Hi, we keep getting asked by sheet-metal and frame shops for a vacuum lifting beam that hangs on their crane, and I'd like us to build our own. They lift profiled sheets and welded frames up to 150 kg. The flat places to grip are long but only about 40 mm wide. They lie 0.9 to 1.6 m apart one way, and the grip should spread over 1.8 m the other way. One person has to reset it on the shop floor when the product changes. It goes on a single DIN 15401 No. 0.5 hook and gets 400 V three-phase from a 16 A five-pole CEE lead. Keep it under 120 kg, because the cranes are small.

Safety comes first, and EN 13155 applies. At the vacuum where the warning sounds it must still hold twice the load. If the mains fails it must hold on for five minutes and warn people, and one careless touch must never drop the load. It should be ready to lift within 30 seconds of switching on. The operator steers from one end with both hands, at least 450 mm beyond the end of the beam, and will give it a 300 N shove there now and then. Between jobs it stands by itself on the floor, on a spot of 2.6 by 2.5 m, with nothing resting on the gripping faces. The halls are dusty and sometimes damp.

We'd sell about 30 a year as a mid-priced product. We have the usual small fabrication shop: welding, sawing, machining, a press brake and a paint booth. Around us are suppliers for laser cutting, castings, extrusions, plating and galvanising, rubber and plastics, springs and electronics.

**Design reasoning**

**What the load asks of the vacuum**

150 kg weighs 1472 N, so twice that is 2943 N. The warning sounds at -65 kPa at the latest, where this needs 453 cm² of sealed area on lands 40 mm wide. A round 40 mm cup holds 81.7 N there, so I would need 37 of them. A strip pad 300 × 30 mm, sealed on the middle line of its groove, shuts in 47.5 cm² and holds 309 N. Ten would do on that line. If the seal holds only on the groove's inner side, a pad holds 252 N and it takes twelve, in two equal rows of six.

**Reaching every grip point within 120 kg**

| Choice | Alternative | Why it loses |
|---|---|---|
| One main beam, two sliding crossbeams | Rectangle with two side rails round the main beam | Rails of the light crossbeam tube add 2 × 2 m × 4.25 kg/m = 17 kg: 123 kg |
| Main beam as vacuum tank | Separate 13 litre cylinder | About 5 kg more, plus brackets |
| Valve that stays where it was put | Spring-return valve | Needs current for as long as it holds a load, or for as long as it doesn't |
| Folding handle | Handle fixed at its 50° working angle | Parked length 2.69 m, over the 2.6 m allowed |
| Screw on a sleeve's corner | Screw on a flat side | Takes up play in one direction only |

The rows slide between 788 and 1827 mm apart. The pads slide along their crossbeams, and neighbouring strips stop each other.

**A beam that stores vacuum**

The beam is 80 × 100 × 4 tube, with a bore of 72 × 92 × 1976 mm: 13 litres. Between -80 and -65 kPa it can swallow 13 × 15/101 = 1.93 litres of leaked air. Over five minutes that allows 0.39 l/min.

Strength is easy. Half the load and one crossbeam, 937 N at 0.99 m, give 928 N·m. On a section modulus of 38 000 mm³ that is 24 MPa of S235's 235, before the weight of beam and handle.

A 6 m³/h vane pump needs about 13/1.67 × ln(101/21) = 12 s to reach -80 kPa. Half that pump needs 25 s before losses, too close to 30. Its 0.25 kW motor gives 1.7 N·m at 1400 rpm and drives it directly. A check valve keeps the vacuum when the pump stops. Filters guard the tank, check valve and pump from dust.

**Crossbeams and pads that share the load**

The crossbeams are 40 × 60 × 3. With three pads pushed right out on one side, the innermost against the hose clip, (123 + 16) N × (0.943 + 0.643 + 0.314) m = 264 N·m, or 31 MPa. The outermost pad sags about 1.1 mm under the payload.

Each pad floats 5 mm either way on two pins and four springs, together 43 N/mm. Payload and the pad's own weight use about 3.1 mm, leaving 1.9. A 40 × 40 × 3 crossbeam would sag 3 mm and use that up.

The NBR seal's bead pushes into a groove and pulls out by hand. Rests inside the lip carry the work, so the lip only seals.

**Sleeves that lock without play**

All sleeves have 1 mm of play a side. An M10 screw through one corner pulls the two opposite walls onto the tube. I choose the corner so that the screw pulls the same way as the load: lower corners for crossbeams, pads and pump, upper corners for the stands.

The flat under each weld nut leaves only 1 mm at the corner's crest beside the hole. The sleeves are therefore S355, and the clamp bolts are limited to 12 N·m. Whether the corner bears that, and a hard pull on the hand levers, has yet to be calculated.

**Steering, release and parking**

The grip bar sits 650 mm from the handle's pivot, and a pin locks the handle at 15°, 50° or 90° from upright. A 300 N shove at the grip bends the arm with 300 × (650 − 190) = 138 N·m where the cheeks end: 59 MPa. At one grip it also twists the arm with 300 × 340 = 102 N·m, 24 MPa of shear: 72 MPa together, against 235. The grip bar sees 300 × 315 = 94.5 N·m, or 125 MPa; in S355 that leaves a factor of 2.8. The lock pin, 45 mm from the pivot, takes 300 × 650/45 = 4.3 kN.

With the pin out, two brake linings hold the handle: 2 × 0.35 × 2500 N × 14.1 mm = 25 N·m, against an estimated 21 from its own weight.

Release needs a selector and a button in series, in boxes 480 mm apart, so one hand is on each.

Two stands carry the parked beam with its seals about 169 mm off the floor. For lifting, the feet are pinned 300 mm higher.

**Materials and processes for thirty a year**

Stock tube and laser-cut plate need no tooling. The seal is the exception: 360 a year justify a simple press mould, and a moulded ring has no joint to leak.

| Pieces | Material | Process |
|---|---|---|
| Main beam, crossbeams, posts, guides, feet | S235 tube | Sawn, drilled, welded, galvanised |
| Sleeves, pad saddles | S355 tube | Sawn, one corner milled; galvanised, plated or powder-coated |
| End plates, eye, lugs, carrier | S235 plate | Laser-cut, welded, galvanised |
| Pad holders; strips | S235 | Sawn and drilled, plated; milled, painted |
| Pad seals | NBR | Press-moulded |
| Guide bushes; springs | Brass; stainless | Turned; coiled |
| Manifolds, distributor, box mounts | Aluminium 6061-T6 | Milled, anodised |
| Handle arm, cheeks, head | S235 | Sawn or laser-cut, powder-coated |
| Pivot pin | Free-cutting steel | Turned |
| Cabinet, door | DC01, 1.5 mm | Laser-cut, bent, powder-coated |
| Warning board | FR4 | Etched, assembled |

Galvanising needs openings: the tank's eight ports stay open in the bath and are plugged or fitted afterwards.

Pump, valves, filters, gauge, switchgear, levers, lock pins and hoses are bought.

**Hoses, cables and the warning**

Six hoses, 13 mm outside, fan out from a manifold on each crossbeam. Each has a cock, so an unused pad can be shut off, at the cost of a twelfth of the rating. Feed hoses of 20 mm lead to the valve behind the cabinet. Clips carry the outer pads' hoses, with slack for the pads' travel.

A switch on the valve's spool arms the warning for as long as the valve stands on suction. A 1.2 Ah battery feeds the lamp and buzzer, 0.05 A together, for a nominal 24 hours.

**Assembly and service**

1. Weld and coat the frames, then leak-test the tank.
2. Slide on the stands, then the crossbeams, then the pads.
3. Fit pump, filters and valve.
4. Wire the mounting plate on the bench, bolt it into the cabinet and hang the cabinet.
5. Fit the handle, set its friction, run hoses and cables.
6. Prove both warnings and proof-load at 150%.

Seals and pad screens come out by hand. A test cock bleeds the tank to prove the warning.

**Check against the brief**

- 150 kg, twice held at the warning: to be tested. At -65 kPa the factor is 2.5 on the groove's middle line, and 12 × 252/1472 = 2.05 if air creeps past to the groove's inner side; at -60 kPa that worse case would give only 1.9. All this counts on equal shares; what sag and an off-centre load shift onto single pads must still be worked out. The vacuum switch therefore opens at -67 kPa, give or take 2, as the vacuum falls. It closes again by -75 kPa, short of the -80 kPa that the pump draws.
- Lands 40 mm wide: met; the lip is 30 mm, about 32 when pressed flat. The 4 mm left a side allow 0.2° of skew at 1.09 m out, so the crossbeam sleeves need a welding jig that holds this.
- Grip 0.9 to 1.6 m apart: met with free crossbeams, 0.79 to 1.83 m; to be checked once they are coupled, since rows centred under the hook then reach only about 0.90 to 1.68 m. Spread of 1.8 m: met, at least 2.1 m in both rows.
- Reset by one person: missed until the crossbeams are coupled, since sliding one alone leaves the beam askew. Below 1.33 m between rows, or about 1.56 m once the crossbeams are coupled and centred under the hook, the stands must move too, which takes a spanner.
- Under 120 kg: to be weighed. The estimate of 106 kg leaves 14 kg for the coupling, the gas spring, longer feet and its own error.
- Hook: the eye has three seats in a 90 × 85 mm opening; fit to be tested. CEE lead: met, by a five-pole 16 A inlet.
- Five minutes without mains, with warning: to be tested.
- No release by one touch: met at the controls, which take both hands; missed at the test cock, which with the pump stopped bleeds the tank until the load falls, and at an unused pad's cock, which if knocked open lets air into all the other pads.
- Ready in 30 s: to be tested, about 12 s calculated.
- Hands 450 mm clear: met at the working positions, 50° and 90°, but not at 15°, which is for parking; the closest point, the button's guard, is about 515 mm out.
- 300 N shove: to be tested. Arm and grip bar are lightly stressed, but the lock pin also bends where it crosses from cheek to lug, and a push at one grip loads one side of it more. That bending must be calculated, and the pin sized by it, before release.
- Parking spot: met, 2.32 × 2.19 m with the handle up and the pads fully out. Nothing rests on the gripping faces: met, they hang about 169 mm off the floor. Standing by itself: not secure. With the weight over the middle of its 300 mm feet, 106 × 9.81 × 150/850 = 184 N down on a crossbeam's end tips it; the feet must be longer.
- Damp and dust: coatings and filters chosen, life to be tested.
- Safety first: missed as long as worn or oily linings can let the handle fall once its pin is out.
- EN 13155: to be tested as a whole.
- Mid-range price: not costed.

Four weak spots I don't accept:

- The crossbeams must be slid in or out together, or the beam hangs askew, and the hook seats correct only 30 mm each way. They must be coupled, so that they always move equally far in opposite directions and still cover 0.9 to 1.6 m. The link between them, its way past the stand sleeves and its stops have to be worked out.
- The handle's friction has little margin. A gas spring must carry the handle's weight, so that it can't fall when the linings wear or get oily; its force and its mounts have to be worked out, and it adds some cost and weight.
- The test cock and the cocks of unused pads can be knocked open. They need levers that lock shut.
- The parked beam tips too easily. Its feet must be longer.

A trade-off I accept: the isolator stops the pump but never vents the pads, so it cannot serve as a release.

The model that follows still has free crossbeams, no gas spring, no locks on the cocks and short feet. I won't release the beam for sale until all four are put right.

design.py (build123d, millimetres) builds the pieces and their assembly, and ends with product, the parts list, where each made piece names the folder of its shop programs. Its other words: bodies: what moves as one, the first standing still; joins: how the copies of a body hold; joints: a tree, each at 0 in the pose drawn; stops: copies that meet at the end of a range; followers: pushed along until they touch; springs: their two ends; cables: drawn only; order: each copy with the way it comes from, and how far; show: about six seconds of the product at work; stands: false if it is held, hung or bolted down; mounted: what a wall, door or bench holds; carries: the load of its use; yearly: how many are made in a year; spec: the ratings, loads, sizes and flows of such a product; drives: what moves each axis; tools: tool points with their payload. Part 1 of 4:

FILE: design.py
"""Crane-hung vacuum lifting beam: an H-frame with twelve strip pads, pump, cabinet and folding handle."""
import math

from build123d import *


# ---------------------------------------------------------------- sizes
# Tubes: width, height, wall, outer corner radius
BEAM = (80, 100, 4, 8)
SLEEVE = (90, 110, 4, 8)
CROSSBEAM = (40, 60, 3, 6)
SADDLE = (50, 70, 4, 8)
HOLDER = (30, 60, 3, 5)
POST = (30, 30, 2.5, 5)
GUIDE = (40, 40, 4, 8)
ARM = (40, 30, 2, 4)
HEAD = (50, 40, 4, 8)
PLAY = 1  # a side, between a sleeve and its tube; sleeve tube is bought with its inner seam scarfed, and gauged after coating

# Threads: major diameter, pitch, tap drill; pipe threads to ISO 228
M3, M4, M5, M6, M8, M10 = (3, 0.5, 2.5), (4, 0.7, 3.3), (5, 0.8, 4.2), (6, 1, 5), (8, 1.25, 6.8), (10, 1.5, 8.5)
M12F, M20F, M22F = (12, 1, 11), (20, 1.5, 18.5), (22, 1.5, 20.5)
G18, G14, G38, G12 = (9.73, 0.907, 8.8), (13.16, 1.337, 11.8), (16.66, 1.337, 15.25), (20.96, 1.814, 19)
PORT_DEPTH, STUB = 12, 9  # thread in a port, and on a fitting
CLEAR = {3: 3.2, 4: 4.5, 5: 5.5, 6: 6.6, 8: 9}  # clearance holes by screw size

# Main beam, which is also the vacuum tank
BEAM_LENGTH, BEAM_Z, END_PLATE = 2000, 390, 12
BEAM_END, BEAM_TOP, BEAM_BOTTOM = BEAM_LENGTH / 2, BEAM_Z + BEAM[1] / 2, BEAM_Z - BEAM[1] / 2
TANK_LENGTH = BEAM_LENGTH - 2 * END_PLATE
SLEEVE_TOP, SLEEVE_BOTTOM = BEAM_Z + SLEEVE[1] / 2, BEAM_Z - SLEEVE[1] / 2
DRAIN_AT, TEST_AT = (16, -26), (4, 28)
BLEED_D = 2.4  # orifice of the test cock: open, it leaves about -50 kPa with the pump running
VENT_AT = [(0, z) for z in (-39, -13, 13, 39)]  # vents for the zinc bath, from floor to roof of the bore; they lie between the lugs, which are welded outside
WELD_BEVEL = 3  # groove for the end plates' welds, which are dressed flush so that the sleeves pass
SOCKET_Y, SOCKET_D, SOCKET_H, SOCKET_HOLE, SPIGOT_D = (-70, 40), 28, 20, 22, 21.8
BLOCK, BLOCK_Y = (30, 20, 6), (-290, 140)  # stops of the stand sleeves
EYE_Y, EYE_T, EYE_RISE, EYE_RIM, EYE_FOOT, EYE_GUSSET = -55, 12, 270, 25, 100, 190  # over the centre of gravity with the handle at 50 degrees
HOOK_SEAT, HOOK_TRIM, HOOK_H = 30, (-30, 0, 30), 85  # three seats for a DIN 15401 No. 0.5 hook, to hang it level
CLAMP_HOLE, NUT_H, LEVER_THREAD, BOLT_THREAD, SLACK = 11, 8, 20, 25, 90  # clamp bolts take 12 N m
NUT_FLAT, NUT_FLAT_DEPTH = 24, 3  # milled across a sleeve's corner, under its nut
STOP_DEPTH, END_HEAD, END_SCREW_X, END_SCREW_Z = 14, 5, (0, 20), 7  # M6 end screws, the far one beside the vents
RIVET_NUT_D, RIVET_NUT_L, RIVET_NUT_RIM, STOP_HEAD = 11, 15, 0.5, 6.5  # M8 stop screws in thin walls

# Crossbeams
CROSS_LENGTH, CROSS_Y, CROSS_Z = 2000, (-850, 765), SLEEVE_BOTTOM - CROSSBEAM[1] / 2
CROSS_SLEEVE, CROSS_SHIFT, CROSS_CLAMP = 120, 35, 25
END_STOP_X, STOP_SLEEVE_X = 975, -915
CLIP_X, CLIP_BORE, CLIP_W, CLIP_T, CLIP_REACH = 345, 13, 12, 1, 14  # carry the outer pads' hoses
MANIFOLD, GALLERY_Z, GALLERY_DEPTH, PORT_PITCH = (50, 100, 35), 15, 88, 28
MANIFOLD_Y = (MANIFOLD[1] - CROSS_SLEEVE) / 2  # flush with the sleeve's outer end, so that the feed hose clears the stand at the other
PORT_Y = (-PORT_PITCH, 0, PORT_PITCH)
MANIFOLD_STUDS, STUD_HOLE, STUD_LENGTH = ((-17, -PORT_PITCH / 2), (17, PORT_PITCH / 2)), 7, 45
COCK_LENGTH, ELBOW_RISE, ELBOW_REACH, TAIL_LENGTH, RISER_H, GAUGE_D, GAUGE_RISE = 48, 20, 42, 36, 50, 63, 50

# Pads
PAD_FIRST, PAD_PITCH = (170, 190), (345, 315)
PAD_X = [[side * (first + k * pitch) for side, k in ((-1, 2), (-1, 1), (-1, 0), (1, 0), (1, 1), (1, 2))] for first, pitch in zip(PAD_FIRST, PAD_PITCH)]
SADDLE_LENGTH, HOLDER_LENGTH, HOLDER_TOP = 50, 90, -11
PAD_OUT = -(SADDLE[0] + HOLDER[0]) / 2
PIN_X, PIN_D, PIN_LENGTH, PIN_THREAD, FLOAT = (-33, 33), 7.96, 120, 11, 5
SPRING_D, SPRING_WIRE, SPRING_FITTED, SPRING_FREE, SPRING_COILS = 16, 1.8, 17, 22.5, 3  # 43 N/mm a pad: the rated load takes 3.1 of the float
BUSH_SEAT, SEAT_MOUTH, BUSH_PRESS, BUSH_NECK, BUSH_BORE, BUSH_FLANGE, LEAD_IN = 12, 12.6, 12.05, 11.8, 8.1, 2, 0.5
BUSH_REACH, BUSH_TIGHT, WASHER_T = SPRING_FITTED - FLOAT, 0.06, 1.6
PIN_TOP = HOLDER_TOP + BUSH_FLANGE + SPRING_FITTED + WASHER_T
INNER_SEAT = HOLDER_TOP - HOLDER[2] - SPRING_FITTED
PIN_SLEEVE_D, PIN_SLEEVE_WALL, PIN_SLEEVE_L = 10, 0.8, INNER_SEAT - WASHER_T - (PIN_TOP - PIN_LENGTH)
STRIP, STRIP_TOP, NIPPLE_X, NIPPLE_H = (300, 30, 10), PIN_TOP - PIN_LENGTH - WASHER_T, 72, 26
STRIP_BOTTOM = STRIP_TOP - STRIP[2]
SEAL_SPAN, SEAL_H, LIP_R = 266, 12, 15
LIP_FLARE, LIP_EDGE, LIP_ROOT, SEAL_WALL = 52, 0.6, 1.6, 2.5  # the lip's angle from upright and its height at edge and root
GROOVE_R, GROOVE_W, GROOVE_DEPTH, SCREEN_D, SCREEN_T, SUCTION_D = 8.5, 3, 4.5, 12, 1.5, 7
BEAD_W, BEAD_H = 3.5, 3.3  # squeezed by a seventh in the groove, and pulled out by hand
SEAL_FLOOR, REST_D, REST_H, REST_PITCH = 2, 9, 9.5, 18  # the work lands on rests with the lip a quarter down

# Parking stands
STAND_Y, STAND_SLEEVE, STAND_X = (-665, 395), 70, (SLEEVE[0] + GUIDE[0]) / 2
FOOT_LENGTH, POST_LENGTH, STAND_LIFT, CHAIN_Z = 300, 605, 300, 603
LOCK_HOLE, LOCK_PIN, LOCK_TIP, LOCK_PULL = 8.5, 55, 8, 70
FOOT_DRAIN = 12  # drains the post in the zinc bath

# Pump: IEC 63 motor, feet 100 x 80
PUMP_Y, PUMP_SLEEVE, PUMP_PLATE, BUFFER_H, AXIS_H = -940, 55, (104, 122, 10), 15, 63
PUMP_RISE = SLEEVE[1] / 2 + PUMP_PLATE[2] + BUFFER_H + AXIS_H
MOTOR_FEET, FOOT_T = [(x, y) for x in (-40, 40) for y in (-50, 50)], 7
COWL_D, COWL_FRONT, COWL_BACK, GRID_D, GRID_PITCH = 128, -110, -53, 90, 10
STATOR_D, STATOR_L, ARMATURE_D, SHAFT_D, BEARING_X = 92, 64, 50, 12, (-62, 53)
PUMP_X, PUMP_L, PUMP_W, PUMP_TOP, PUMP_BOTTOM = 65, 36, 90, 66, -48
PUMP_BORE, ECCENTRIC, ROTOR_D, VANE_H, VANE_T, VANE_OFFSET, SLOT_FOOT = 68, 5, 57.6, 30, 3, 12, -7
INLET_AT, INLET_H, CAP_AT, TERMINAL_GLAND, TERMINAL_REACH = (84, -22), 24, (87, 20), (-24, 74, 22), 42

# Valve group behind the cabinet
VALVE_X, VALVE_Z, VALVE, SPOOL_STROKE, COIL_H = 115, 535, (50, 45, 100), 10, 40  # its spool lies level
SPOOL_SWITCH, SPOOL_SWITCH_AT = (8, 12, 20), (10, 36)
VALVE_SCREWS = ((-17, -38), (17, 38))
NIPPLE_HEX, DISTRIBUTOR, FILTER_HEAD, CHECK_LENGTH, SWITCH_H = 10, 40, (60, 50, 44), 70, 70
STRAINER_D, STRAINER_L = 32, 55
DISTRIBUTOR_PORTS = (((0, 0, -1), G38), ((1, 0, 0), G38), ((0, 1, 0), G38), ((0, 0, 1), G14))
MAINS_AT, MAINS_SCREWS, MAINS_BOX, MAINS_EAR, MAINS_AXIS = (-100, 680), (-46, 46), (72, 88, 60), 5, 52
SHROUD_D, SHROUD_BORE, SHROUD_L, CONTACT_CIRCLE, CONTACT_D, EARTH_CONTACT_D = 56.1, 48.8, 37, 26.5, 5, 7  # IEC 60309-2, 16 A, 3P+N+E
LEAD_EYE_AT, LEAD_EYE_R, LEAD_EYE_WIRE = (-158, 540), 13, 6  # takes the pull of the crane's supply lead

# Cabinet: u across, v up from its middle, w out from its back
CABINET, CABINET_Y, CABINET_Z, SHEET, BEND_R, SEAM = (380, 340, 134), -145, 618, 1.5, 1.5, 0.2
LIP, RIM, GASKET_W, GASKET_T = 20, 10.5, 10, 6  # the rim sinks 2 into the door's gasket
DOOR, DOOR_GAP, BEND_ZONE = (376, 336, 15), 1, BEND_R + SHEET
DOOR_FACE = CABINET[2] + DOOR_GAP + DOOR[2]
CABINET_STUDS = [(u, v) for u in (-155, 155) for v in (-140, 140)]  # outside, through the carrier
PLATE_STUDS = [(u, v) for u in (-150, 150) for v in (-130, 130)]  # inside, through the mounting plate
FIXING_L, FIXING_COLLAR, FIXING_HOLE = 25, (9, 0.8), 10  # M8 weld studs
CARRIER, CARRIER_LEG, CARRIER_WINDOWS = (340, 310, 6), (150, 70), ((-95, -50, 90, 140), (42, 0, 44, 240))
HINGE_AT, HINGE_V, HINGE_L, DOOR_SWING = (CABINET[0] / 2 + 5, CABINET[2] - 9), (-110, 110), 30, 120
LOCK_AT, ISOLATOR_AT, LAMP_AT, BUZZER_AT = (-138, 0), (8, 0), (4, 60), (50, 60)
PANEL_HOLE, LAMP_HOLE, GLAND_HOLE, GLAND_H, GUARD_H = 22.5, 12.2, 20.5, 28, 40
LOCK_FLATS, NOTCH_W, NOTCH_REACH = 20.1, 3.2, 12.85  # the lock's flats and the IEC 60947-5-1 key notch keep both from turning
GLAND_U, GLAND_W, TOP_GLAND = (-165, -133, -101, -69), 82, (-152, 38)
BREATHER_U = 100  # vents the battery's gas
PLATE, SPACER_H, STANDOFF_H, STANDOFF_D, CLINCH_D, RAIL_H = (330, 290, 2), 8, 10, 4.2, 5.4, 7.5
PLATE_W = SHEET + SPACER_H
PLATE_FACE = PLATE_W + PLATE[2]
RAIL_AT, RAIL_LENGTH = ((-15, 85), (-65, -95)), (250, 170)  # EN 60715 TH35 rails
RAIL_SCREWS = [(u + side * (length / 2 - 10), v) for (u, v), length in zip(RAIL_AT, RAIL_LENGTH) for side in (-1, 1)]
FUSE_U, TRIP_U, BREAKER_U, CONTACTOR_U, SUPPLY_U, TERMINALS_U = -114, -95, -68, -15, 65, -66
BOARD, BOARD_AT, BOARD_HOLES = (110, 80, 1.6), (-70, -12), [(u, v) for u in (-50, 50) for v in (-35, 35)]
BOARD_PLUGS = {"supply": (34, 32), "contactor": (16, 32), "lamp": (-8, 32), "buzzer": (-30, 32), "battery": (34, -32), "valve": (14, -32), "switch": (-6, -32), "handle": (-30, -32)}
PLUG_PITCH, PLUG_H = 3.81, 9  # Phoenix MC plugs
BATTERY, BATTERY_AT, STRAP_W, STRAP_EAR, STRAP_HOLE, STRAP_TAB, STRAP_PLAY = (97, 52, 43), (92, -60), 30, 20, 40, 15, 0.5
CABINET_STUD, DOOR_STUD, BOND_U, BOND_V = (40, 60), (140, -110), (50, 100), 100  # earth studs

# Handle
PIVOT_Y, PIVOT_Z, LEAN, SWING, LOCK_ANGLES = 1090, 378, 15, 75, (15, 50, 90)
LUG_T, LUG_X, LUG_R, LUG_SEAT, LOCK_R, TAIL_R, SLOT_W = 8, 10.5, 58, 14, 45, 25, 13
SPACER_D, SPACER_WALL, SPACER_HOLE, DOG_D, DOG_THREAD, BAR_NUT_H = 12, 1.5, 12.2, 5.5, 16, 6.5
CHEEK_T, CHEEK_W, CHEEK_TAIL, CHEEK_WAIST, CHEEK_TOP, PIVOT_D = 6, 60, 42, 100, 190, 11.96
ARM_FROM, ARM_TO, HEAD_FROM, HEAD_LENGTH, HEAD_BOLT_Z = 66, 735, 620, 105, 685
HEAD_SPACER_PLAY = 0.7  # lets the coated head slide over its sawn spacer
BAR_Z, BAR_D, BAR_WALL, BAR_LENGTH, BAR_HOLE, GRIP_LENGTH, GRIP_BORE = 650, 22, 3, 780, 22.2, 100, 21.3
BOX_X, BOX, MOUNT, MOUNT_FRONT, MOUNT_SCREWS = 240, (72, 56, 72), (40, 36, 56), 16, (-21, 21)
CHEEK_OUT = ARM[0] / 2 + CHEEK_T
PIVOT_HOLE, PIVOT_THREAD, PIVOT_HEAD, PIVOT_AF, RELIEF_D, RELIEF_W, CENTRE_DEPTH = 12, 23, 6, 19, 7.8, 3, 2.5
PIVOT_SHANK = 2 * CHEEK_OUT - 2  # it ends inside the cheek, so that the nut bears on the disc springs
# The nut is set to 2.5 kN: the linings then hold 25 N m against the handle's own 21
LINING_D, LINING_BORE, LINING_T = 36, 20.5, ARM[0] / 2 - LUG_X - LUG_T
DISC_D, DISC_BORE, DISC_T, DISC_H, DISCS = 28, 10.2, 1.5, 1.75, 3  # 2.2 high when free
LUG_SPACER_D, LUG_SPACER_WALL, LUG_SPACER = 20, 3.5, 2 * LUG_X - 0.2
GUARD_D, GUARD_BORE, GUARD_RISE = 38, 32, 19  # collar round the release button
SELECT, PRESS = 45, 4  # the selector's turn each way, and the button's stroke

# Hoses and their ties
FEED_D, SUCTION_HOSE_D, HANDLE_CABLE_D, TIE_W, TIE_T = 20, 16, 10, 4.8, 1.2
HOSE_TIES = (((284, -240, 420), (-0.1, -1, -0.1)), ((226, -472, 420), (-0.3, -1, 0.03)))  # where, and the way that the two hoses run there
BEAM_TIE_Y, ARM_TIES = 120, (260, 420)

ROOT2 = math.sqrt(2)
LOW = (Align.CENTER, Align.CENTER, Align.MIN)
HIGH = (Align.CENTER, Align.CENTER, Align.MAX)
CUT = Mode.SUBTRACT


# ---------------------------------------------------------------- features that many pieces share
def tube_section(width, height, wall, radius, plane=Plane.XY):
    with BuildSketch(plane) as section:
        RectangleRounded(width, height, radius)
        RectangleRounded(width - 2 * wall, height - 2 * wall, radius - wall, mode=CUT)
    return section.sketch


def rod(d, start, end, mode=Mode.ADD):
    way = Vector(end) - Vector(start)
    with Locations(Plane(origin=start, z_dir=way)):
        Cylinder(d / 2, way.length, align=LOW, mode=mode)


def bore(d, start, end):
    rod(d, start, end, CUT)


def block(x0, x1, y0, y1, z0, z1, mode=Mode.ADD):
    with Locations((x0, y0, z0)):
        Box(x1 - x0, y1 - y0, z1 - z0, align=Align.MIN, mode=mode)


def hexagon(across, z0, z1, mode=Mode.ADD):
    with BuildSketch(Plane.XY.offset(z0)) as section:
        RegularPolygon(across / 2, 6, major_radius=False)
    extrude(section.sketch, z1 - z0, mode=mode)


def turned(*points, mode=Mode.ADD):
    """Revolves an outline of (radius, z) about z."""
    with BuildSketch(Plane.XZ) as outline:
        Polygon(*points, align=None)
    revolve(outline.sketch, Axis.Z, mode=mode)


def polar(radius, angle):
    """A point at an angle from upright, toward the operator."""
    return radius * math.sin(math.radians(angle)), radius * math.cos(math.radians(angle))


def crest(tube):
    """How far the crest of a tube's corner lies from the two middle planes."""
    return [size / 2 - tube[3] * (1 - 1 / ROOT2) for size in tube[:2]]


def clamp_seat(sleeve, across, up, along=0.0):
    """The flat on a corner on which a weld nut sits, z outward. Beam sleeves lie along y, saddles along x."""
    a, b = crest(sleeve)
    if sleeve == SADDLE:
        return Plane((along, across * a, up * b), (1, 0, 0), (0, across, up)).offset(-NUT_FLAT_DEPTH)
    return Plane((across * a, along, up * b), (0, 1, 0), (across, 0, up)).offset(-NUT_FLAT_DEPTH)


def clamp_gap(sleeve, tube):
    return (crest(sleeve)[0] - crest(tube)[0] + PLAY) * ROOT2 - NUT_FLAT_DEPTH


def clamped(seat):
    """The screw draws the sleeve over until the two far walls bear on the tube."""
    return Pos(seat.z_dir * PLAY * ROOT2)


def clamp_hole(seat):
    with Locations(seat):
        Box(NUT_FLAT, NUT_FLAT, 2 * NUT_FLAT_DEPTH, align=LOW, mode=CUT)
    bore(CLAMP_HOLE, seat.origin, seat.origin - seat.z_dir * 11)


PAD_SEAT = clamp_seat(SADDLE, 1, -1)
CROSS_SEAT = clamp_seat(SLEEVE, -1, -1, CROSS_CLAMP)
STAND_SEAT = clamp_seat(SLEEVE, -1, 1)
PUMP_SEAT = clamp_seat(SLEEVE, 1, -1)


# ---------------------------------------------------------------- main beam
def make_main_beam():
    with BuildPart() as beam:
        extrude(tube_section(*BEAM, Plane.XZ), TANK_LENGTH / 2, both=True)
        for y in SOCKET_Y:
            bore(SOCKET_HOLE, (0, y, 0), (BEAM[0], y, 0))
    return beam.part


def end_plate(ports, screw_x):
    """The bevelled face, z = 0, lies on the tube. A screw in its edge keeps the sleeves on the beam"""
    with BuildPart() as plate:
        with BuildSketch():
            RectangleRounded(BEAM[0], BEAM[1], BEAM[3])
        extrude(amount=END_PLATE)
        chamfer(plate.edges().group_by(Axis.Z)[0], WELD_BEVEL)
        for at, size in ports:
            bore(size[0], (*at, 0), (*at, END_PLATE))
        bore(M6[0], (screw_x, -BEAM[1] / 2, END_SCREW_Z), (screw_x, STOP_DEPTH - BEAM[1] / 2, END_SCREW_Z))
    return plate.part


DRAIN_PORTS, VENT_PORTS = [(DRAIN_AT, G12), (TEST_AT, G14)], [(at, G14) for at in VENT_AT]


def make_drain_plate():
    return end_plate(DRAIN_PORTS, END_SCREW_X[0])


def make_lug_plate():
    return end_plate(VENT_PORTS, END_SCREW_X[1])


def make_handle_lug():
    """Origin on the pivot; x away from the beam, y up."""
    with BuildPart() as lug:
        with BuildSketch():
            with BuildLine():
                back, under = BEAM_END - PIVOT_Y, BEAM_BOTTOM + 2 - PIVOT_Z
                nose = math.sqrt(LUG_R**2 - under**2)
                Polyline((0, LUG_R), (back, LUG_R), (back, under), (nose, under))
                ThreePointArc((nose, under), (LUG_R, 0), (0, LUG_R))
            make_face()
            Circle(LUG_SEAT / 2, mode=CUT)
            with Locations(*[polar(LOCK_R, angle) for angle in LOCK_ANGLES]):
                Circle(LOCK_HOLE / 2, mode=CUT)
            with BuildLine(mode=Mode.PRIVATE) as track:
                spare = math.degrees((SLOT_W - SPACER_D) / 2 / TAIL_R)  # the pin's holes line up at each stop
                ThreePointArc(*[polar(-TAIL_R, angle) for angle in (LEAN + spare, LEAN + SWING / 2, LEAN + SWING - spare)])
            SlotArc(track.edge(), SLOT_W, mode=CUT)
        extrude(amount=LUG_T)
    return lug.part


def make_lifting_eye():
    """Origin on the beam's top under the middle seat."""
    half, seats = HOOK_TRIM[-1] + HOOK_SEAT / 2, EYE_RISE - HOOK_SEAT / 2
    side, top, tail = half + EYE_RIM, EYE_RISE + EYE_RIM, CABINET_Y + CARRIER[2] - EYE_Y
    with BuildPart() as eye:
        with BuildSketch() as outline:
            Polygon((tail + 10, 0), (EYE_FOOT, 0), (side, EYE_GUSSET), (side, top), (-side, top), (-side, EYE_GUSSET + 20), (tail, EYE_GUSSET), (tail, 10), align=None)
            fillet(outline.vertices().group_by(Axis.Y)[-1], EYE_RIM + HOOK_SEAT / 2)
            with Locations((0, EYE_RISE - HOOK_H)):
                RectangleRounded(2 * half, HOOK_H - HOOK_SEAT / 4, HOOK_SEAT / 2, align=(Align.CENTER, Align.MIN), mode=CUT)
            with Locations(*[(y, seats - HOOK_SEAT / 2) for y in HOOK_TRIM]):
                SlotCenterToCenter(HOOK_SEAT, HOOK_SEAT, rotation=90, mode=CUT)
        extrude(amount=EYE_T)
    return eye.part


CARRIER_TAPS = [(VALVE_X - z, VALVE_Z - CABINET_Z + x) for x, z in VALVE_SCREWS] + [(MAINS_AT[0] + x, MAINS_AT[1] - CABINET_Z) for x in MAINS_SCREWS]


def make_cabinet_carrier():
    """Straddles the beam."""
    with BuildPart() as carrier:
        with BuildSketch() as outline:
            RectangleRounded(*CARRIER[:2], 10)
            with Locations((0, -CARRIER[1] / 2)):
                RectangleRounded(CARRIER_LEG[0], 2 * CARRIER_LEG[1], 10)
            with Locations((0, BEAM_Z - CABINET_Z)):
                RectangleRounded(BEAM[0] + 0.6, BEAM[1], BEAM[3], mode=CUT)
            for u, v, width, height in CARRIER_WINDOWS:
                with Locations((u, v)):
                    RectangleRounded(width, height, 10, mode=CUT)
            with Locations(*CABINET_STUDS):
                Circle(FIXING_HOLE / 2, mode=CUT)
            with Locations(*CARRIER_TAPS):
                Circle(M5[0] / 2, mode=CUT)
        extrude(amount=CARRIER[2])
    return carrier.part


def make_tank_socket():
    with BuildPart() as socket:
        r = G38[0] / 2  # G3/8
        turned((r, -BEAM[2]), (SPIGOT_D / 2 - 0.5, -BEAM[2]), (SPIGOT_D / 2, 0.5 - BEAM[2]), (SPIGOT_D / 2, 0), (SOCKET_D / 2, 0), (SOCKET_D / 2, SOCKET_H - 1), (SOCKET_D / 2 - 1, SOCKET_H), (r, SOCKET_H))
    return socket.part


def make_stop_block():
    with BuildPart() as stop:
        with BuildSketch():
            RectangleRounded(*BLOCK[:2], 2)
        extrude(amount=BLOCK[2])
    return stop.part


# ---------------------------------------------------------------- crossbeams
def make_crossbeam():
    with BuildPart() as beam:
        extrude(tube_section(*CROSSBEAM, Plane.YZ), CROSS_LENGTH / 2, both=True)
        for x in (-END_STOP_X, END_STOP_X):
            bore(RIVET_NUT_D, (x, 0, 0), (x, 0, -CROSSBEAM[1]))  # end stops
        for x in (-CLIP_X, CLIP_X):
            bore(M5[0], (x, 0, 0), (x, CROSSBEAM[0], 0))
    return beam.part


def make_crossbeam_sleeve():
    with BuildPart() as sleeve:
        extrude(tube_section(*SLEEVE, Plane.XZ), CROSS_SLEEVE / 2, both=True)
        clamp_hole(CROSS_SEAT)
    return sleeve.part


def make_manifold():
    """A gallery from the G3/8 end, six G1/4 outlets and a G1/4 gauge port."""
    width, length, height = MANIFOLD
    with BuildPart() as manifold:
        Box(*MANIFOLD, align=LOW)
        bore(G38[2], (0, length / 2, GALLERY_Z), (0, length / 2 - GALLERY_DEPTH, GALLERY_Z))
        bore(G38[0], (0, length / 2, GALLERY_Z), (0, length / 2 - PORT_DEPTH, GALLERY_Z))
        for y in PORT_Y:
            bore(G14[2], (-width, y, GALLERY_Z), (width, y, GALLERY_Z))
            for side in (-1, 1):
                bore(G14[0], (side * width / 2, y, GALLERY_Z), (side * (width / 2 - PORT_DEPTH), y, GALLERY_Z))
        bore(G14[2], (0, PORT_Y[0], height), (0, PORT_Y[0], GALLERY_Z))
        bore(G14[0], (0, PORT_Y[0], height), (0, PORT_Y[0], height - PORT_DEPTH))
        with Locations(*[(x, y, height) for x, y in MANIFOLD_STUDS]):
            Hole(STUD_HOLE / 2)
    return manifold.part


# ---------------------------------------------------------------- pads
def make_saddle():
    with BuildPart() as saddle:
        extrude(tube_section(*SADDLE, Plane.YZ), SADDLE_LENGTH / 2, both=True)
        clamp_hole(PAD_SEAT)
    return saddle.part


def make_pad_holder():
    with BuildPart() as holder:
        extrude(tube_section(*HOLDER, Plane.YZ), HOLDER_LENGTH / 2, both=True)
        for face in (Plane.XY, Plane.XY.rotated((180, 0, 0))):
            with Locations(face.offset(HOLDER[1] / 2)), Locations(*[(x, 0) for x in PIN_X]):
                CounterSinkHole(BUSH_SEAT / 2, SEAT_MOUTH / 2, 2 * HOLDER[2], 90)
    return holder.part


BUSH_TOP, BUSH_BOTTOM = BUSH_FLANGE + BUSH_REACH, -HOLDER[2] - BUSH_REACH


def make_guide_bush():
    """Its two necks centre the springs, and their ends stop the float."""
    neck, seat, r = BUSH_NECK / 2, BUSH_PRESS / 2, BUSH_BORE / 2
    with BuildPart() as bush:
        turned((r, BUSH_BOTTOM + LEAD_IN), (r + LEAD_IN, BUSH_BOTTOM), (neck - 0.5, BUSH_BOTTOM), (neck, BUSH_BOTTOM + 0.5), (neck, -HOLDER[2] - 0.5), (seat, -HOLDER[2]), (seat, 0), (SPRING_D / 2, 0),
               (SPRING_D / 2, BUSH_FLANGE), (neck, BUSH_FLANGE), (neck, BUSH_TOP - 0.5), (neck - 0.5, BUSH_TOP), (r + LEAD_IN, BUSH_TOP), (r, BUSH_TOP - LEAD_IN))
    return bush.part


def make_pad_spring():
    return make_ring(SPRING_D - 2 * SPRING_WIRE, SPRING_D, SPRING_FITTED)


def make_pin_sleeve():
    """Stands on the strip round its pin and runs in the liner; its length sets both springs."""
    return make_ring(PIN_SLEEVE_D - 2 * PIN_SLEEVE_WALL, PIN_SLEEVE_D, PIN_SLEEVE_L)


def make_pad_strip():
    """Origin on the underside."""
    with BuildPart() as strip:
        Box(*STRIP, align=LOW)
        with BuildSketch():
            SlotCenterToCenter(SEAL_SPAN, 2 * GROOVE_R + GROOVE_W)
            SlotCenterToCenter(SEAL_SPAN, 2 * GROOVE_R - GROOVE_W, mode=CUT)
        extrude(amount=GROOVE_DEPTH, mode=CUT)
        with Locations(*[(x, 0, STRIP[2]) for x in PIN_X]):
            Hole(M6[0] / 2)
        with Locations((NIPPLE_X, 0, STRIP[2])):
            Hole(G18[0] / 2)
        bore(SCREEN_D, (NIPPLE_X, 0, 0), (NIPPLE_X, 0, SCREEN_T))
    return strip.part


def oval(*points):
    """Leads an outline of (radius, z) along the pad's two straights and round its ends."""
    with BuildPart() as ring:
        with BuildSketch(Plane.YZ.offset(SEAL_SPAN / 2)) as outline:
            Polygon(*points, align=None)
        extrude(outline.sketch, SEAL_SPAN / 2, dir=(-1, 0, 0))
        mirror(about=Plane.XZ)
        revolve(outline.sketch, Axis((SEAL_SPAN / 2, 0, 0), (0, 0, -1)), 180)
        mirror(about=Plane.YZ)
    return ring.part


SEAL_R = GROOVE_R + BEAD_W / 2
LIP_TOP = LIP_EDGE - SEAL_H + (LIP_R - SEAL_R) / math.tan(math.radians(LIP_FLARE))


def seal_body():
    """The seal before it is hollowed, with its flared lip and the bead that grips in the strip's groove."""
    inner = SEAL_R - BEAD_W
    bead = [(SEAL_R, BEAD_H - 1), (SEAL_R - LEAD_IN, BEAD_H), (inner + LEAD_IN, BEAD_H), (inner, BEAD_H - 1), (inner, 0)]
    return oval((0, -SEAL_H), (LIP_R, -SEAL_H), (LIP_R, LIP_EDGE - SEAL_H), (SEAL_R, LIP_TOP), *bead, (0, 0))


def seal_hollow():
    """The room under vacuum. The floor over it carries the rests and keeps the screen in."""
    inner, root = SEAL_R - SEAL_WALL, LIP_TOP - LIP_ROOT
    with BuildPart() as hollow:
        add(oval((0, -SEAL_H), (LIP_R - LIP_EDGE, -SEAL_H), (SEAL_R, root), (inner, root + SEAL_WALL), (inner, -SEAL_FLOOR), (0, -SEAL_FLOOR)))
        each_side = SEAL_SPAN // 2 // REST_PITCH
        with Locations(*[(k * REST_PITCH, 0, -REST_H) for k in range(-each_side, each_side + 1) if k * REST_PITCH != NIPPLE_X]):
            Cone(REST_D / 2 - 0.5, REST_D / 2, REST_H - SEAL_FLOOR, align=LOW, mode=CUT)
        rod(SUCTION_D, (NIPPLE_X, 0, -SEAL_FLOOR), (NIPPLE_X, 0, 0))
    return hollow.part


def make_pad_seal():
    with BuildPart() as seal:
        add(seal_body())
        add(seal_hollow(), mode=CUT)
    return seal.part


# ---------------------------------------------------------------- stands and pump bracket
def make_stand_sleeve():
    with BuildPart() as sleeve:
        extrude(tube_section(*SLEEVE, Plane.XZ), STAND_SLEEVE / 2, both=True)
        clamp_hole(STAND_SEAT)
    return sleeve.part


def make_stand_guide():
    with BuildPart() as guide:
        extrude(tube_section(*GUIDE), SLEEVE[1] / 2, both=True)
        bore(LOCK_HOLE, (0, -GUIDE[1], 0), (0, GUIDE[1], 0))
    return guide.part


POST_HOLES, POST_SCREW = [BEAM_Z + PLAY - POST[1] - lift for lift in (0, STAND_LIFT)], CHAIN_Z - POST[1]


def make_stand_post():
    with BuildPart() as post:
        extrude(tube_section(*POST), POST_LENGTH)
        for z in POST_HOLES:  # parked and raised
            bore(LOCK_HOLE, (0, -POST[1], z), (0, POST[1], z))
        bore(RIVET_NUT_D, (0, -POST[1], POST_SCREW), (0, 0, POST_SCREW))
    return post.part


def make_stand_foot():
    with BuildPart() as foot:
        extrude(tube_section(*POST, Plane.YZ), FOOT_LENGTH / 2, both=True)
        bore(FOOT_DRAIN, (STAND_X, 0, 0), (STAND_X, 0, POST[1]))
    return foot.part


def make_pump_sleeve():
    with BuildPart() as sleeve:
        extrude(tube_section(*SLEEVE, Plane.XZ), PUMP_SLEEVE / 2, both=True)
        clamp_hole(PUMP_SEAT)
    return sleeve.part


def make_pump_plate():
    with BuildPart() as plate:
        with BuildSketch():
            RectangleRounded(*PUMP_PLATE[:2], 6)
            with Locations(*MOTOR_FEET):
                Circle(M6[0] / 2, mode=CUT)
        extrude(amount=PUMP_PLATE[2])
    return plate.part


def make_distributor():
    """G3/8 from the valve and to both manifolds, G1/4 for the vacuum switch. All"""
    half = DISTRIBUTOR / 2
    with BuildPart() as cube:
        Box(DISTRIBUTOR, DISTRIBUTOR, DISTRIBUTOR)
        for way, thread in DISTRIBUTOR_PORTS:
            bore(thread[2], Vector(way) * half, (0, 0, 0))
            bore(thread[0], Vector(way) * half, Vector(way) * (half - PORT_DEPTH))
    return cube.part


# ---------------------------------------------------------------- handle
def make_handle_cheek():
    """Origin on the pivot, y along the arm."""
    with BuildPart() as cheek:
        with BuildSketch() as outline:
            half, tip = CHEEK_W / 2, ARM[1] / 2 - 6
            Polygon((-14, -CHEEK_TAIL), (14, -CHEEK_TAIL), (half, -10), (half, CHEEK_WAIST), (tip, CHEEK_TOP), (-tip, CHEEK_TOP), (-half, CHEEK_WAIST), (-half, -10), align=None)
            fillet(outline.vertices(), 6)
            Circle(PIVOT_HOLE / 2, mode=CUT)
            for along, d in ((LOCK_R, LOCK_HOLE), (-TAIL_R, SPACER_HOLE)):
                with Locations((0, along)):
                    Circle(d / 2, mode=CUT)
        extrude(amount=CHEEK_T)
    return cheek.part


def head_holes(shift, bolt):
    """The holes that arm and head share: the bar, its screw and the head's bolt."""
    bore(BAR_HOLE, (-HEAD[0], 0, BAR_Z - shift), (HEAD[0], 0, BAR_Z - shift))
    bore(CLEAR[8], (0, 0, BAR_Z - shift), (0, HEAD[1], BAR_Z - shift))
    bore(bolt, (-HEAD[0], 0, HEAD_BOLT_Z - shift), (HEAD[0], 0, HEAD_BOLT_Z - shift))


def make_handle_arm():
    with BuildPart() as arm:
        extrude(tube_section(*ARM), ARM_TO - ARM_FROM)
        head_holes(ARM_FROM, SPACER_HOLE)
    return arm.part


def make_handle_head():
    with BuildPart() as head:
        extrude(tube_section(*HEAD), HEAD_LENGTH)
        head_holes(HEAD_FROM, CLEAR[8])
    return head.part


STOP_SPACER, HEAD_SPACER = 2 * CHEEK_OUT + 0.5, HEAD[0] - 2 * HEAD[2] - HEAD_SPACER_PLAY


def make_stop_spacer():
    """Lies through both cheeks, which stay free to close on the linings; it runs in the lugs' slots"""
    return make_ring(SPACER_D - 2 * SPACER_WALL, SPACER_D, STOP_SPACER)


def make_head_spacer():
    """Lies through the arm, and takes the bolt's pull off the tubes"""
    return make_ring(SPACER_D - 2 * SPACER_WALL, SPACER_D, HEAD_SPACER)


def make_lug_spacer():
    """Takes the pivot nut's squeeze between the lugs"""
    return make_ring(LUG_SPACER_D - 2 * LUG_SPACER_WALL, LUG_SPACER_D, LUG_SPACER)


def make_grip_bar():
    with BuildPart() as bar:
        rod(BAR_D, (-BAR_LENGTH / 2, 0, 0), (BAR_LENGTH / 2, 0, 0))
        bore(BAR_D - 2 * BAR_WALL, (-BAR_LENGTH, 0, 0), (BAR_LENGTH, 0, 0))
        bore(DOG_D + 0.1, (0, 0, 0), (0, BAR_D, 0))
    return bar.part


def make_box_mount():
    """Origin on the bar's axis. All"""
    with BuildPart() as mount:
        block(-MOUNT[0] / 2, MOUNT[0] / 2, -MOUNT_FRONT, MOUNT[1] - MOUNT_FRONT, -MOUNT[2] / 2, MOUNT[2] / 2)
        bore(BAR_HOLE, (-MOUNT[0], 0, 0), (MOUNT[0], 0, 0))
        bore(M6[0], (0, 0, 0), (0, MOUNT[1], 0))
        for z in MOUNT_SCREWS:
            bore(CLEAR[4], (0, -MOUNT[1], z), (0, MOUNT[1], z))
    return mount.part


def make_pivot_pin():
    """Head on z = 0, the M10 end toward -z."""
    shank, r, m = -PIVOT_SHANK, PIVOT_D / 2, M10[0] / 2
    with BuildPart() as pin:
        hexagon(PIVOT_AF, 0, PIVOT_HEAD)
        turned((0, 0), (r, 0), (r, shank + 0.5), (r - 0.5, shank), (RELIEF_D / 2, shank), (RELIEF_D / 2, shank - RELIEF_W), (m, shank - RELIEF_W),
               (m, shank - PIVOT_THREAD + 1), (m - 1, shank - PIVOT_THREAD), (CENTRE_DEPTH * math.tan(math.pi / 6), shank - PIVOT_THREAD), (0, shank - PIVOT_THREAD + CENTRE_DEPTH))
    return pin.part


# ---------------------------------------------------------------- cabinet
def folded(points, plane, width):
    """A strip of sheet along a line of its outer face, which turns left; bent at BEND_R."""
    with BuildSketch(plane) as section:
        with BuildLine():
            outer = FilletPolyline(*points, radius=BEND_ZONE)
            offset(amount=SHEET, side=Side.LEFT)
        make_face()
    return extrude(section.sketch, width / 2, both=True, mode=Mode.PRIVATE)


def return_lip(length, wall):
    """The mitred lip at the front of a wall whose outer face is y = wall, with the rim that meets the gasket."""
    depth, edge = CABINET[2], wall - LIP
    mitre, flat = length / 2 - BEND_ZONE - SEAM * ROOT2, LIP - 2 * BEND_ZONE
    with BuildPart() as lip:
        add(folded([(wall, depth - 2 * BEND_ZONE), (wall, depth), (edge + BEND_ZONE, depth)], Plane.YZ, length - 2 * BEND_ZONE))
        with BuildSketch(Plane.XY.offset(depth)):
            Polygon((mitre, wall - BEND_ZONE), (mitre - flat, edge + BEND_ZONE), (length, edge + BEND_ZONE), (length, wall - BEND_ZONE), align=None)
            mirror(about=Plane.YZ)
        extrude(amount=-SHEET, mode=CUT)
        add(folded([(edge, depth + RIM), (edge, depth - SHEET), (edge + 2 * BEND_ZONE, depth - SHEET)], Plane.YZ, length - 2 * (LIP + SEAM)))
    return lip.part


def make_cabinet():
    """Back and both sides."""
    width, height, depth = CABINET
    with BuildPart() as cabinet:
        add(folded([(-width / 2, depth - BEND_ZONE), (-width / 2, 0), (width / 2, 0), (width / 2, depth - BEND_ZONE)], Plane.XZ, height))
        lip = return_lip(height, width / 2)
        with PolarLocations(0, 2, 90):
            add(lip)
        bore(PANEL_HOLE, (-width / 2, *BUZZER_AT), (SHEET - width / 2, *BUZZER_AT))
    return cabinet.part


def end_panel(holes):
    """Welded in between the sides, with holes for glands."""
    width, height, depth = CABINET
    with BuildPart() as panel:
        half = width / 2 - SHEET - SEAM
        block(-half, half, height / 2 - SHEET, height / 2, SHEET, depth - BEND_ZONE)
        fillet(panel.edges().filter_by(Axis.Y).group_by(Axis.Z)[0], BEND_R)
        add(return_lip(width, height / 2))
        for u, w in holes:
            bore(GLAND_HOLE, (u, height / 2, w), (u, height / 2 - SHEET, w))
    return panel.part


ROOF_HOLES, FLOOR_HOLES = [TOP_GLAND], [(-u, GLAND_W) for u in (*GLAND_U, BREATHER_U)]


def make_cabinet_roof():
    return end_panel(ROOF_HOLES)


def make_cabinet_floor():
    return end_panel(FLOOR_HOLES)


def door_openings():
    """For lock, isolator and lamp, seen from inside."""
    with BuildSketch() as openings:
        with Locations((-LOCK_AT[0], LOCK_AT[1])):
            Circle(PANEL_HOLE / 2)
            Rectangle(2 * PANEL_HOLE, LOCK_FLATS, mode=Mode.INTERSECT)
        with Locations((-ISOLATOR_AT[0], ISOLATOR_AT[1])):
            Circle(PANEL_HOLE / 2)
            Rectangle(NOTCH_W, NOTCH_REACH, align=(Align.CENTER, Align.MIN))
        with Locations((-LAMP_AT[0], LAMP_AT[1])):
            Circle(LAMP_HOLE / 2)
    return openings.sketch


def make_door():
    """Origin on its face; seen from inside, so u runs the other way."""
    width, height, depth = DOOR
    with BuildPart() as door:
        for span, other, plane in ((width, height, Plane.XZ), (height, width, Plane.YZ)):
            half = span / 2
            add(folded([(-half, depth), (-half, 0), (half, 0), (half, depth)], plane, other - 2 * BEND_ZONE))
            with Locations(Plane(plane.origin, plane.x_dir, (0, 0, 1))), Locations(*[(side * (half - SHEET / 2), 0, BEND_ZONE) for side in (-1, 1)]):
                Box(SHEET, other - 2 * (SHEET + SEAM), depth - BEND_ZONE, align=LOW)  # the flanges meet corner to corner
        extrude(door_openings(), SHEET, mode=CUT)
    return door.part


BOARD_POSTS = [(BOARD_AT[0] + u, BOARD_AT[1] + v) for u, v in BOARD_HOLES]
STRAP_SCREWS = [(BATTERY_AT[0], BATTERY_AT[1] + side * STRAP_HOLE) for side in (-1, 1)]


def make_mounting_plate():
    with BuildPart() as plate:
        with BuildSketch():
            RectangleRounded(*PLATE[:2], 5)
            for places, d in ((PLATE_STUDS, FIXING_HOLE), (RAIL_SCREWS + STRAP_SCREWS, CLINCH_D), (BOARD_POSTS, STANDOFF_D)):
                with Locations(*places):
                    Circle(d / 2, mode=CUT)
        extrude(amount=PLATE[2])
    return plate.part


def make_battery_strap():
    """A hat over the battery, with a tab at each of its ends. All"""
    half, top = BATTERY[1] / 2 + STRAP_PLAY, BATTERY[2]
    with BuildPart() as strap:
        with BuildSketch(Plane.YZ) as section:
            inner = [(half + STRAP_EAR, 0), (half, 0), (half, top)]
            outer = [(half + STRAP_EAR, SHEET), (half + SHEET, SHEET), (half + SHEET, top + SHEET)]
            Polygon(*outer, *[(-y, z) for y, z in outer[::-1] + inner], *inner[::-1], align=None)
            for corners, radius in (((inner[1], outer[2]), BEND_ZONE), ((inner[2], outer[1]), BEND_R)):
                fillet(section.vertices().filter_by(lambda p: any(math.dist((abs(p.X), p.Y), c) < 0.01 for c in corners)), radius)
        extrude(amount=STRAP_W / 2, both=True)
        end, crown = BATTERY[0] / 2 + STRAP_PLAY + SHEET, top + SHEET
        add(folded([(end, crown - STRAP_TAB), (end, crown), (-end, crown), (-end, crown - STRAP_TAB)], Plane.XZ, STRAP_W))
        with Locations((0, -STRAP_HOLE, SHEET), (0, STRAP_HOLE, SHEET)):
            Hole(CLEAR[4] / 2)
    return strap.part


def make_warning_board():
    with BuildPart() as board:
        with BuildSketch():
            Rectangle(*BOARD[:2])
            with Locations(*BOARD_HOLES):
                Circle(CLEAR[3] / 2, mode=CUT)
        extrude(amount=BOARD[2])
    return board.part


# ---------------------------------------------------------------- standard parts
def make_ring(inside, outside, height):
    with BuildPart() as ring:
        Cylinder(outside / 2, height, align=LOW)
        Cylinder(inside / 2, height, align=LOW, mode=CUT)
    return ring.part


def shank(d, length):
    turned((0, 0), (d / 2, 0), (d / 2, 0.6 - length), (d / 2 - 0.6, -length), (0, -length))


def make_cap_screw(d, length):
    head, key = {3: (5.5, 2.5), 4: (7, 3), 5: (8.5, 4), 6: (10, 5), 8: (13, 6)}[d]
    with BuildPart() as screw:
        turned((0, 0), (head / 2, 0), (head / 2, 0.9 * d), (head / 2 - 0.1 * d, d), (0, d))
        shank(d, length)
        hexagon(key, 0.45 * d, d, CUT)
    return screw.part


def make_hex_bolt(d, length):
    across, height = {6: (10, 4), 8: (13, 5.3), 10: (16, 6.4)}[d]
    with BuildPart() as bolt:
        hexagon(across, 0, height)
        shank(d, length)
    return bolt.part


def make_set_screw(d, length):
    with BuildPart() as screw:
        shank(d, length)
        hexagon(d / 2, -0.52 * d, 0, CUT)
    return screw.part


def make_nut(d, across, height, collar=0):
    with BuildPart() as nut:
        hexagon(across, 0, height)
        if collar:
            turned((0, height), (0.47 * across, height), (0.4 * across, height + collar), (0, height + collar))
        bore(d, (0, 0, 0), (0, 0, height + collar))
    return nut.part


def make_rivet_nut():
    r, m = RIVET_NUT_D / 2, M8[0] / 2
    with BuildPart() as nut:
        turned((m + 0.5, RIVET_NUT_RIM), (r + 0.5, RIVET_NUT_RIM), (r + 0.5, 0), (r, 0), (r, 0.6 - RIVET_NUT_L), (r - 0.6, -RIVET_NUT_L), (m, -RIVET_NUT_L), (m, -5), (m + 0.5, -5))
    return nut.part


def make_clinch_nut():
    with BuildPart() as nut:
        turned((2, 2), (3.95, 2), (3.95, 0), (CLINCH_D / 2, 0), (CLINCH_D / 2, -0.9), (2, -0.9))
    return nut.part


def make_dog_screw():
    """Origin on the shoulder above its dog point."""
    with BuildPart() as screw:
        turned((0, -4), (DOG_D / 2, -4), (DOG_D / 2, 0), (M8[0] / 2, 0), (M8[0] / 2, DOG_THREAD), (0, DOG_THREAD))
        hexagon(4, DOG_THREAD - 5, DOG_THREAD, CUT)
    return screw.part


def make_guide_pin():
    tip = PIN_LENGTH + PIN_THREAD
    with BuildPart() as pin:
        turned((0, 5.5), (5.9, 5.5), (6.5, 4.9), (6.5, 0), (PIN_D / 2, 0), (PIN_D / 2, 0.3 - PIN_LENGTH), (PIN_D / 2 - 0.3, -PIN_LENGTH), (3, -PIN_LENGTH), (3, 0.5 - tip), (2.5, -tip), (0, -tip))
        hexagon(4, 2.2, 5.5, CUT)
    return pin.part


def make_disc_spring():
    """As fitted; its outer rim bears on z = 0."""
    inner, outer = DISC_BORE / 2, DISC_D / 2
    with BuildPart() as disc:
        turned((outer, 0), (outer, DISC_T), (inner, DISC_H), (inner, DISC_H - DISC_T))
    return disc.part


def make_hose_clip():
    """Origin under its screw; the hose lies along x."""
    r = CLIP_BORE / 2 + CLIP_T
    with BuildPart() as clip:
        block(-CLIP_W / 2, CLIP_W / 2, -6, CLIP_REACH, 0, 2 * CLIP_T)
        rod(2 * r, (-CLIP_W / 2, CLIP_REACH, r), (CLIP_W / 2, CLIP_REACH, r))
        bore(CLIP_BORE, (-CLIP_W / 2, CLIP_REACH, r), (CLIP_W / 2, CLIP_REACH, r))
        bore(5.3, (0, 0, 0), (0, 0, 2 * CLIP_T))
    return clip.part


def cable_tie(bundle):
    """A band round the bundle's outline, with its head on the +y side."""
    with BuildPart() as tie:
        with BuildSketch():
            offset(bundle, TIE_T)
            with Locations((0, bundle.bounding_box().max.Y + TIE_T / 2)):
                Rectangle(6, 5, align=(Align.CENTER, Align.MIN))
            add(bundle, mode=CUT)
        extrude(amount=TIE_W / 2, both=True)
    return tie.part


def make_tube_tie(width, height, radius):
    """Round a tube and the handle's cable, which lies on its +x side."""
    side, corner, top = width / 2, height / 2 - radius, width / 2 + HANDLE_CABLE_D
    with BuildSketch() as bundle:
        RectangleRounded(width, height, radius)
        Polygon((side, -corner), (top, -4), (top, 4), (side, corner), align=None)
    return cable_tie(bundle.sketch)


def make_hose_tie():
    """Round the feed hose, on -x, and the suction hose."""
    with BuildSketch() as bundle:
        SlotOverall(FEED_D + SUCTION_HOSE_D, FEED_D)
    return cable_tie(bundle.sketch)


def make_lead_eye():
    """A loop of rod that stands on z = 0."""
    with BuildPart() as eye:
        with BuildLine(Plane.XZ) as way:
            FilletPolyline((-LEAD_EYE_R, 0), (-LEAD_EYE_R, 2 * LEAD_EYE_R), (LEAD_EYE_R, 2 * LEAD_EYE_R), (LEAD_EYE_R, 0), radius=LEAD_EYE_R - 1)
        with BuildSketch(), Locations((-LEAD_EYE_R, 0)):
            Circle(LEAD_EYE_WIRE / 2)
        sweep(path=way.line)
    return eye.part


def make_flanged_bush(inside, outside, length, flange, thick):
    with BuildPart() as bush:
        turned((inside / 2, thick), (flange / 2, thick), (flange / 2, 0), (outside / 2, 0), (outside / 2, 0.4 - length), (outside / 2 - 0.4, -length), (inside / 2, -length))
    return bush.part


def make_clamp_lever():
    with BuildPart() as lever:
        turned((0, 0), (8, 0), (8, 8), (10, 8), (9.5, 26), (8, 29), (4, 29), (4, 31), (0, 31))
        shank(M10[0], LEVER_THREAD)
        for x, z, width, height in ((4, 19, 15, 14), (78, 44, 11, 8)):
            with BuildSketch(Plane.YZ.offset(x)), Locations((0, z)):
                RectangleRounded(width, height, 3)
        loft()
    return lever.part


def make_tube_cap(tube):
    width, height, wall, radius = tube
    with BuildPart() as cap:
        with BuildSketch():
            RectangleRounded(width, height, radius)
        extrude(amount=3)
        chamfer(cap.edges().group_by(Axis.Z)[-1], 1)
        extrude(tube_section(width - 2 * wall + 0.08, height - 2 * wall + 0.08, 1.5, radius - wall + 0.04), -12)
        chamfer(cap.faces().sort_by(Axis.Z)[0].outer_wire().edges(), 0.8)
    return cap.part


def make_lock_pin():
    with BuildPart() as pin:
        tip = LOCK_PIN + LOCK_TIP
        turned((0, -tip), (3.2, -tip), (4, 1.5 - tip), (4, 0), (7, 0), (6, 4), (6, 12), (12, 17), (12, 21), (4, 22), (4, 26), (0, 26))
    return pin.part


def make_buffer():
    with BuildPart() as buffer:
        Cylinder(10, BUFFER_H, align=LOW)
        shank(M6[0], 10)
        bore(M6[0], (0, 0, BUFFER_H), (0, 0, BUFFER_H - 6))
    return buffer.part

def make_stud(d, length, collar, height):
    with BuildPart() as stud:
        turned((0, 0), (collar / 2, 0), (collar / 2, height), (d / 2, height), (d / 2, length), (0, length))
    return stud.part


def make_grip():
    with BuildPart() as grip:
        r, tight = BAR_D / 2, GRIP_BORE / 2
        turned((tight, 1 - GRIP_LENGTH), (r + 0.5, -GRIP_LENGTH), (r + 5, -GRIP_LENGTH), (r + 5, 4 - GRIP_LENGTH), (r + 2.5, 7 - GRIP_LENGTH), (r + 3.5, -GRIP_LENGTH / 2),
               (r + 3, 0), (r, 3), (0, 3), (0, 0), (tight, 0))
    return grip.part


# ---------------------------------------------------------------- bought vacuum parts; threads point to -z
def hose_end(hose, start, end):
    """A barb under its hose clip, with the clip's screw housing."""
    start, end = Vector(start), Vector(end)
    way = (end - start).normalized()
    rod(hose - 1, start, end)
    rod(hose + 2, end - way * 11, end - way * 2)
    side = way.cross(Vector(0, 1, 0))
    housing = end - way * 6.5 + side * (hose / 2 + 2)
    rod(6, housing + Vector(0, -6, 0), housing + Vector(0, 6, 0))


def make_hose_tail(thread, stub, across, hose, length, passage):
    with BuildPart() as tail:
        shank(thread[0], stub)
        hexagon(across, 0, 6)
        hose_end(hose, (0, 0, 6), (0, 0, length))
        bore(passage, (0, 0, -stub), (0, 0, length))
    return tail.part


def make_hose_elbow():
    with BuildPart() as elbow:
        shank(G38[0], STUB)
        hexagon(19, 0, 7)
        block(-10, 10, -10, 10, 7, ELBOW_RISE + 10)
        hose_end(20, (10, 0, ELBOW_RISE), (ELBOW_REACH, 0, ELBOW_RISE))
        bore(11, (0, 0, -STUB), (0, 0, ELBOW_RISE + 6))
        bore(10, (0, 0, ELBOW_RISE), (ELBOW_REACH, 0, ELBOW_RISE))
    return elbow.part


def cock_body():
    shank(G14[0], STUB)
    hexagon(17, 0, 24)
    rod(7, (0, 0, 12), (14, 0, 12))


def make_shutoff_cock():
    """Open, with its lever along the flow."""
    with BuildPart() as cock:
        cock_body()
        block(12, 17, -3, 3, 6, 28)
        hose_end(13, (0, 0, 24), (0, 0, COCK_LENGTH))
        bore(6, (0, 0, -STUB), (0, 0, COCK_LENGTH))
    return cock.part


def make_test_cock():
    """Shut, with its lever across the flow; it bleeds the tank through an orifice to prove the warning."""
    with BuildPart() as cock:
        cock_body()
        block(12, 17, -16, 6, 9, 15)
        bore(6, (0, 0, -STUB), (0, 0, 8))
        bore(6, (0, 0, 16), (0, 0, 20))
        bore(BLEED_D, (0, 0, 20), (0, 0, 24))
    return cock.part


def make_check_valve():
    with BuildPart() as valve:
        shank(G38[0], STUB)
        hexagon(24, 0, 42)
        hose_end(16, (0, 0, 42), (0, 0, CHECK_LENGTH))
        bore(8, (0, 0, -STUB), (0, 0, CHECK_LENGTH))
    return valve.part


def make_inlet_filter():
    """Between the tank and the check valve."""
    with BuildPart() as strainer:
        shank(G38[0], STUB)
        hexagon(24, 0, STRAINER_L)
        rod(STRAINER_D, (0, 0, 8), (0, 0, STRAINER_L - PORT_DEPTH))
        bore(G38[0], (0, 0, STRAINER_L), (0, 0, STRAINER_L - PORT_DEPTH))
        bore(11, (0, 0, -STUB), (0, 0, STRAINER_L))
    return strainer.part


def make_double_nipple():
    with BuildPart() as nipple:
        rod(G38[0], (0, 0, -STUB), (0, 0, NIPPLE_HEX + STUB))
        hexagon(19, 0, NIPPLE_HEX)
        bore(11, (0, 0, -STUB), (0, 0, NIPPLE_HEX + STUB))
    return nipple.part


def make_plug(thread, collar, key):
    with BuildPart() as plug:
        shank(thread[0], STUB)
        turned((0, 0), (collar / 2, 0), (collar / 2, 3), (collar / 2 - 1, 4), (0, 4))
        hexagon(key, -3, 4, CUT)
    return plug.part


def make_silencer():
    with BuildPart() as silencer:
        shank(G38[0], STUB)
        hexagon(19, 0, 6)
        turned((0, 6), (8.5, 6), (6, 28), (0, 28))
        bore(9, (0, 0, -STUB), (0, 0, 28))
    return silencer.part


def make_gauge_riser():
    with BuildPart() as riser:
        shank(G14[0], STUB)
        rod(15, (0, 0, 0), (0, 0, RISER_H))
        hexagon(17, RISER_H - 14, RISER_H)
        bore(G14[0], (0, 0, RISER_H), (0, 0, RISER_H - PORT_DEPTH))
        bore(6, (0, 0, -STUB), (0, 0, RISER_H))
    return riser.part


def make_gauge():
    """Its dial looks toward +y."""
    with BuildPart() as gauge:
        rod(GAUGE_D, (0, -12, GAUGE_RISE), (0, 16, GAUGE_RISE))
        fillet(gauge.edges().filter_by(GeomType.CIRCLE), 2)
        block(-7, 7, -7, 7, 0, GAUGE_RISE - 25)
        shank(G14[0], STUB)
        bore(GAUGE_D - 6, (0, 11, GAUGE_RISE), (0, 16, GAUGE_RISE))
        bore(3, (0, 0, -STUB), (0, 0, 12))
    return gauge.part


def make_gauge_dial():
    with BuildPart() as dial:
        Cylinder(GAUGE_D / 2 - 3, 1, align=LOW)
        with Locations((0, 0, 1)):
            with PolarLocations(23, 11, -45, 270, endpoint=True):
                Box(6, 1, 0.8, mode=CUT)
            Cylinder(3, 2, align=LOW)
            with Locations(Rot(0, 0, -45)), Locations((7, 0, 1)):
                Box(26, 1.5, 1, align=LOW)
    return dial.part


def make_gauge_glass():
    with BuildPart() as glass:
        Cylinder(GAUGE_D / 2 - 3, 1, align=LOW)
    return glass.part


def make_vacuum_switch():
    with BuildPart() as switch:
        shank(G14[0], STUB)
        hexagon(27, 0, 14)
        turned((0, 14), (13, 14), (13, 50), (8, 54), (7, SWITCH_H), (0, SWITCH_H))
        bore(3, (0, 0, -STUB), (0, 0, 8))
    return switch.part


VALVE_PORTS = {"pads": ((VALVE[0] / 2, 0, 0), (1, 0, 0)), "tank": ((0, VALVE[1] / 2, SPOOL_STROKE), (0, 1, 0)), "air": ((-VALVE[0] / 2, 0, -SPOOL_STROKE), (-1, 0, 0))}


def make_valve_body():
    with BuildPart() as body:
        Box(*VALVE)
        with Locations((VALVE[0] / 2, *SPOOL_SWITCH_AT)):
            Box(*SPOOL_SWITCH, align=(Align.MIN, Align.CENTER, Align.CENTER))  # closed while the spool stands on suction
        bore(16, (0, 0, -45), (0, 0, 45))
        for mouth, way in VALVE_PORTS.values():
            bore(G38[0], mouth, Vector(mouth) - Vector(way) * PORT_DEPTH)
            bore(7, mouth, (0, 0, mouth[2]))
        for x, z in VALVE_SCREWS:
            bore(5.5, (x, -VALVE[1], z), (x, VALVE[1], z))
    return body.part


def make_valve_spool():
    """As drawn, its groove joins the pads to the air."""
    land, end = 7.97, 45
    with BuildPart() as spool:
        turned((0, -end), (land, -end), (land, -13.5), (3.5, -13.5), (3.5, 3.5), (land, 3.5), (land, end - SPOOL_STROKE), (0, end - SPOOL_STROKE))
    return spool.part


def make_valve_coil():
    with BuildPart() as coil:
        with BuildSketch():
            RectangleRounded(32, 32, 5)
        extrude(amount=COIL_H - 6)
        rod(14, (0, 0, 0), (0, 0, COIL_H))
        block(-13, 13, 16, 42, 4, 30)  # EN 175301-803 plug
    return coil.part
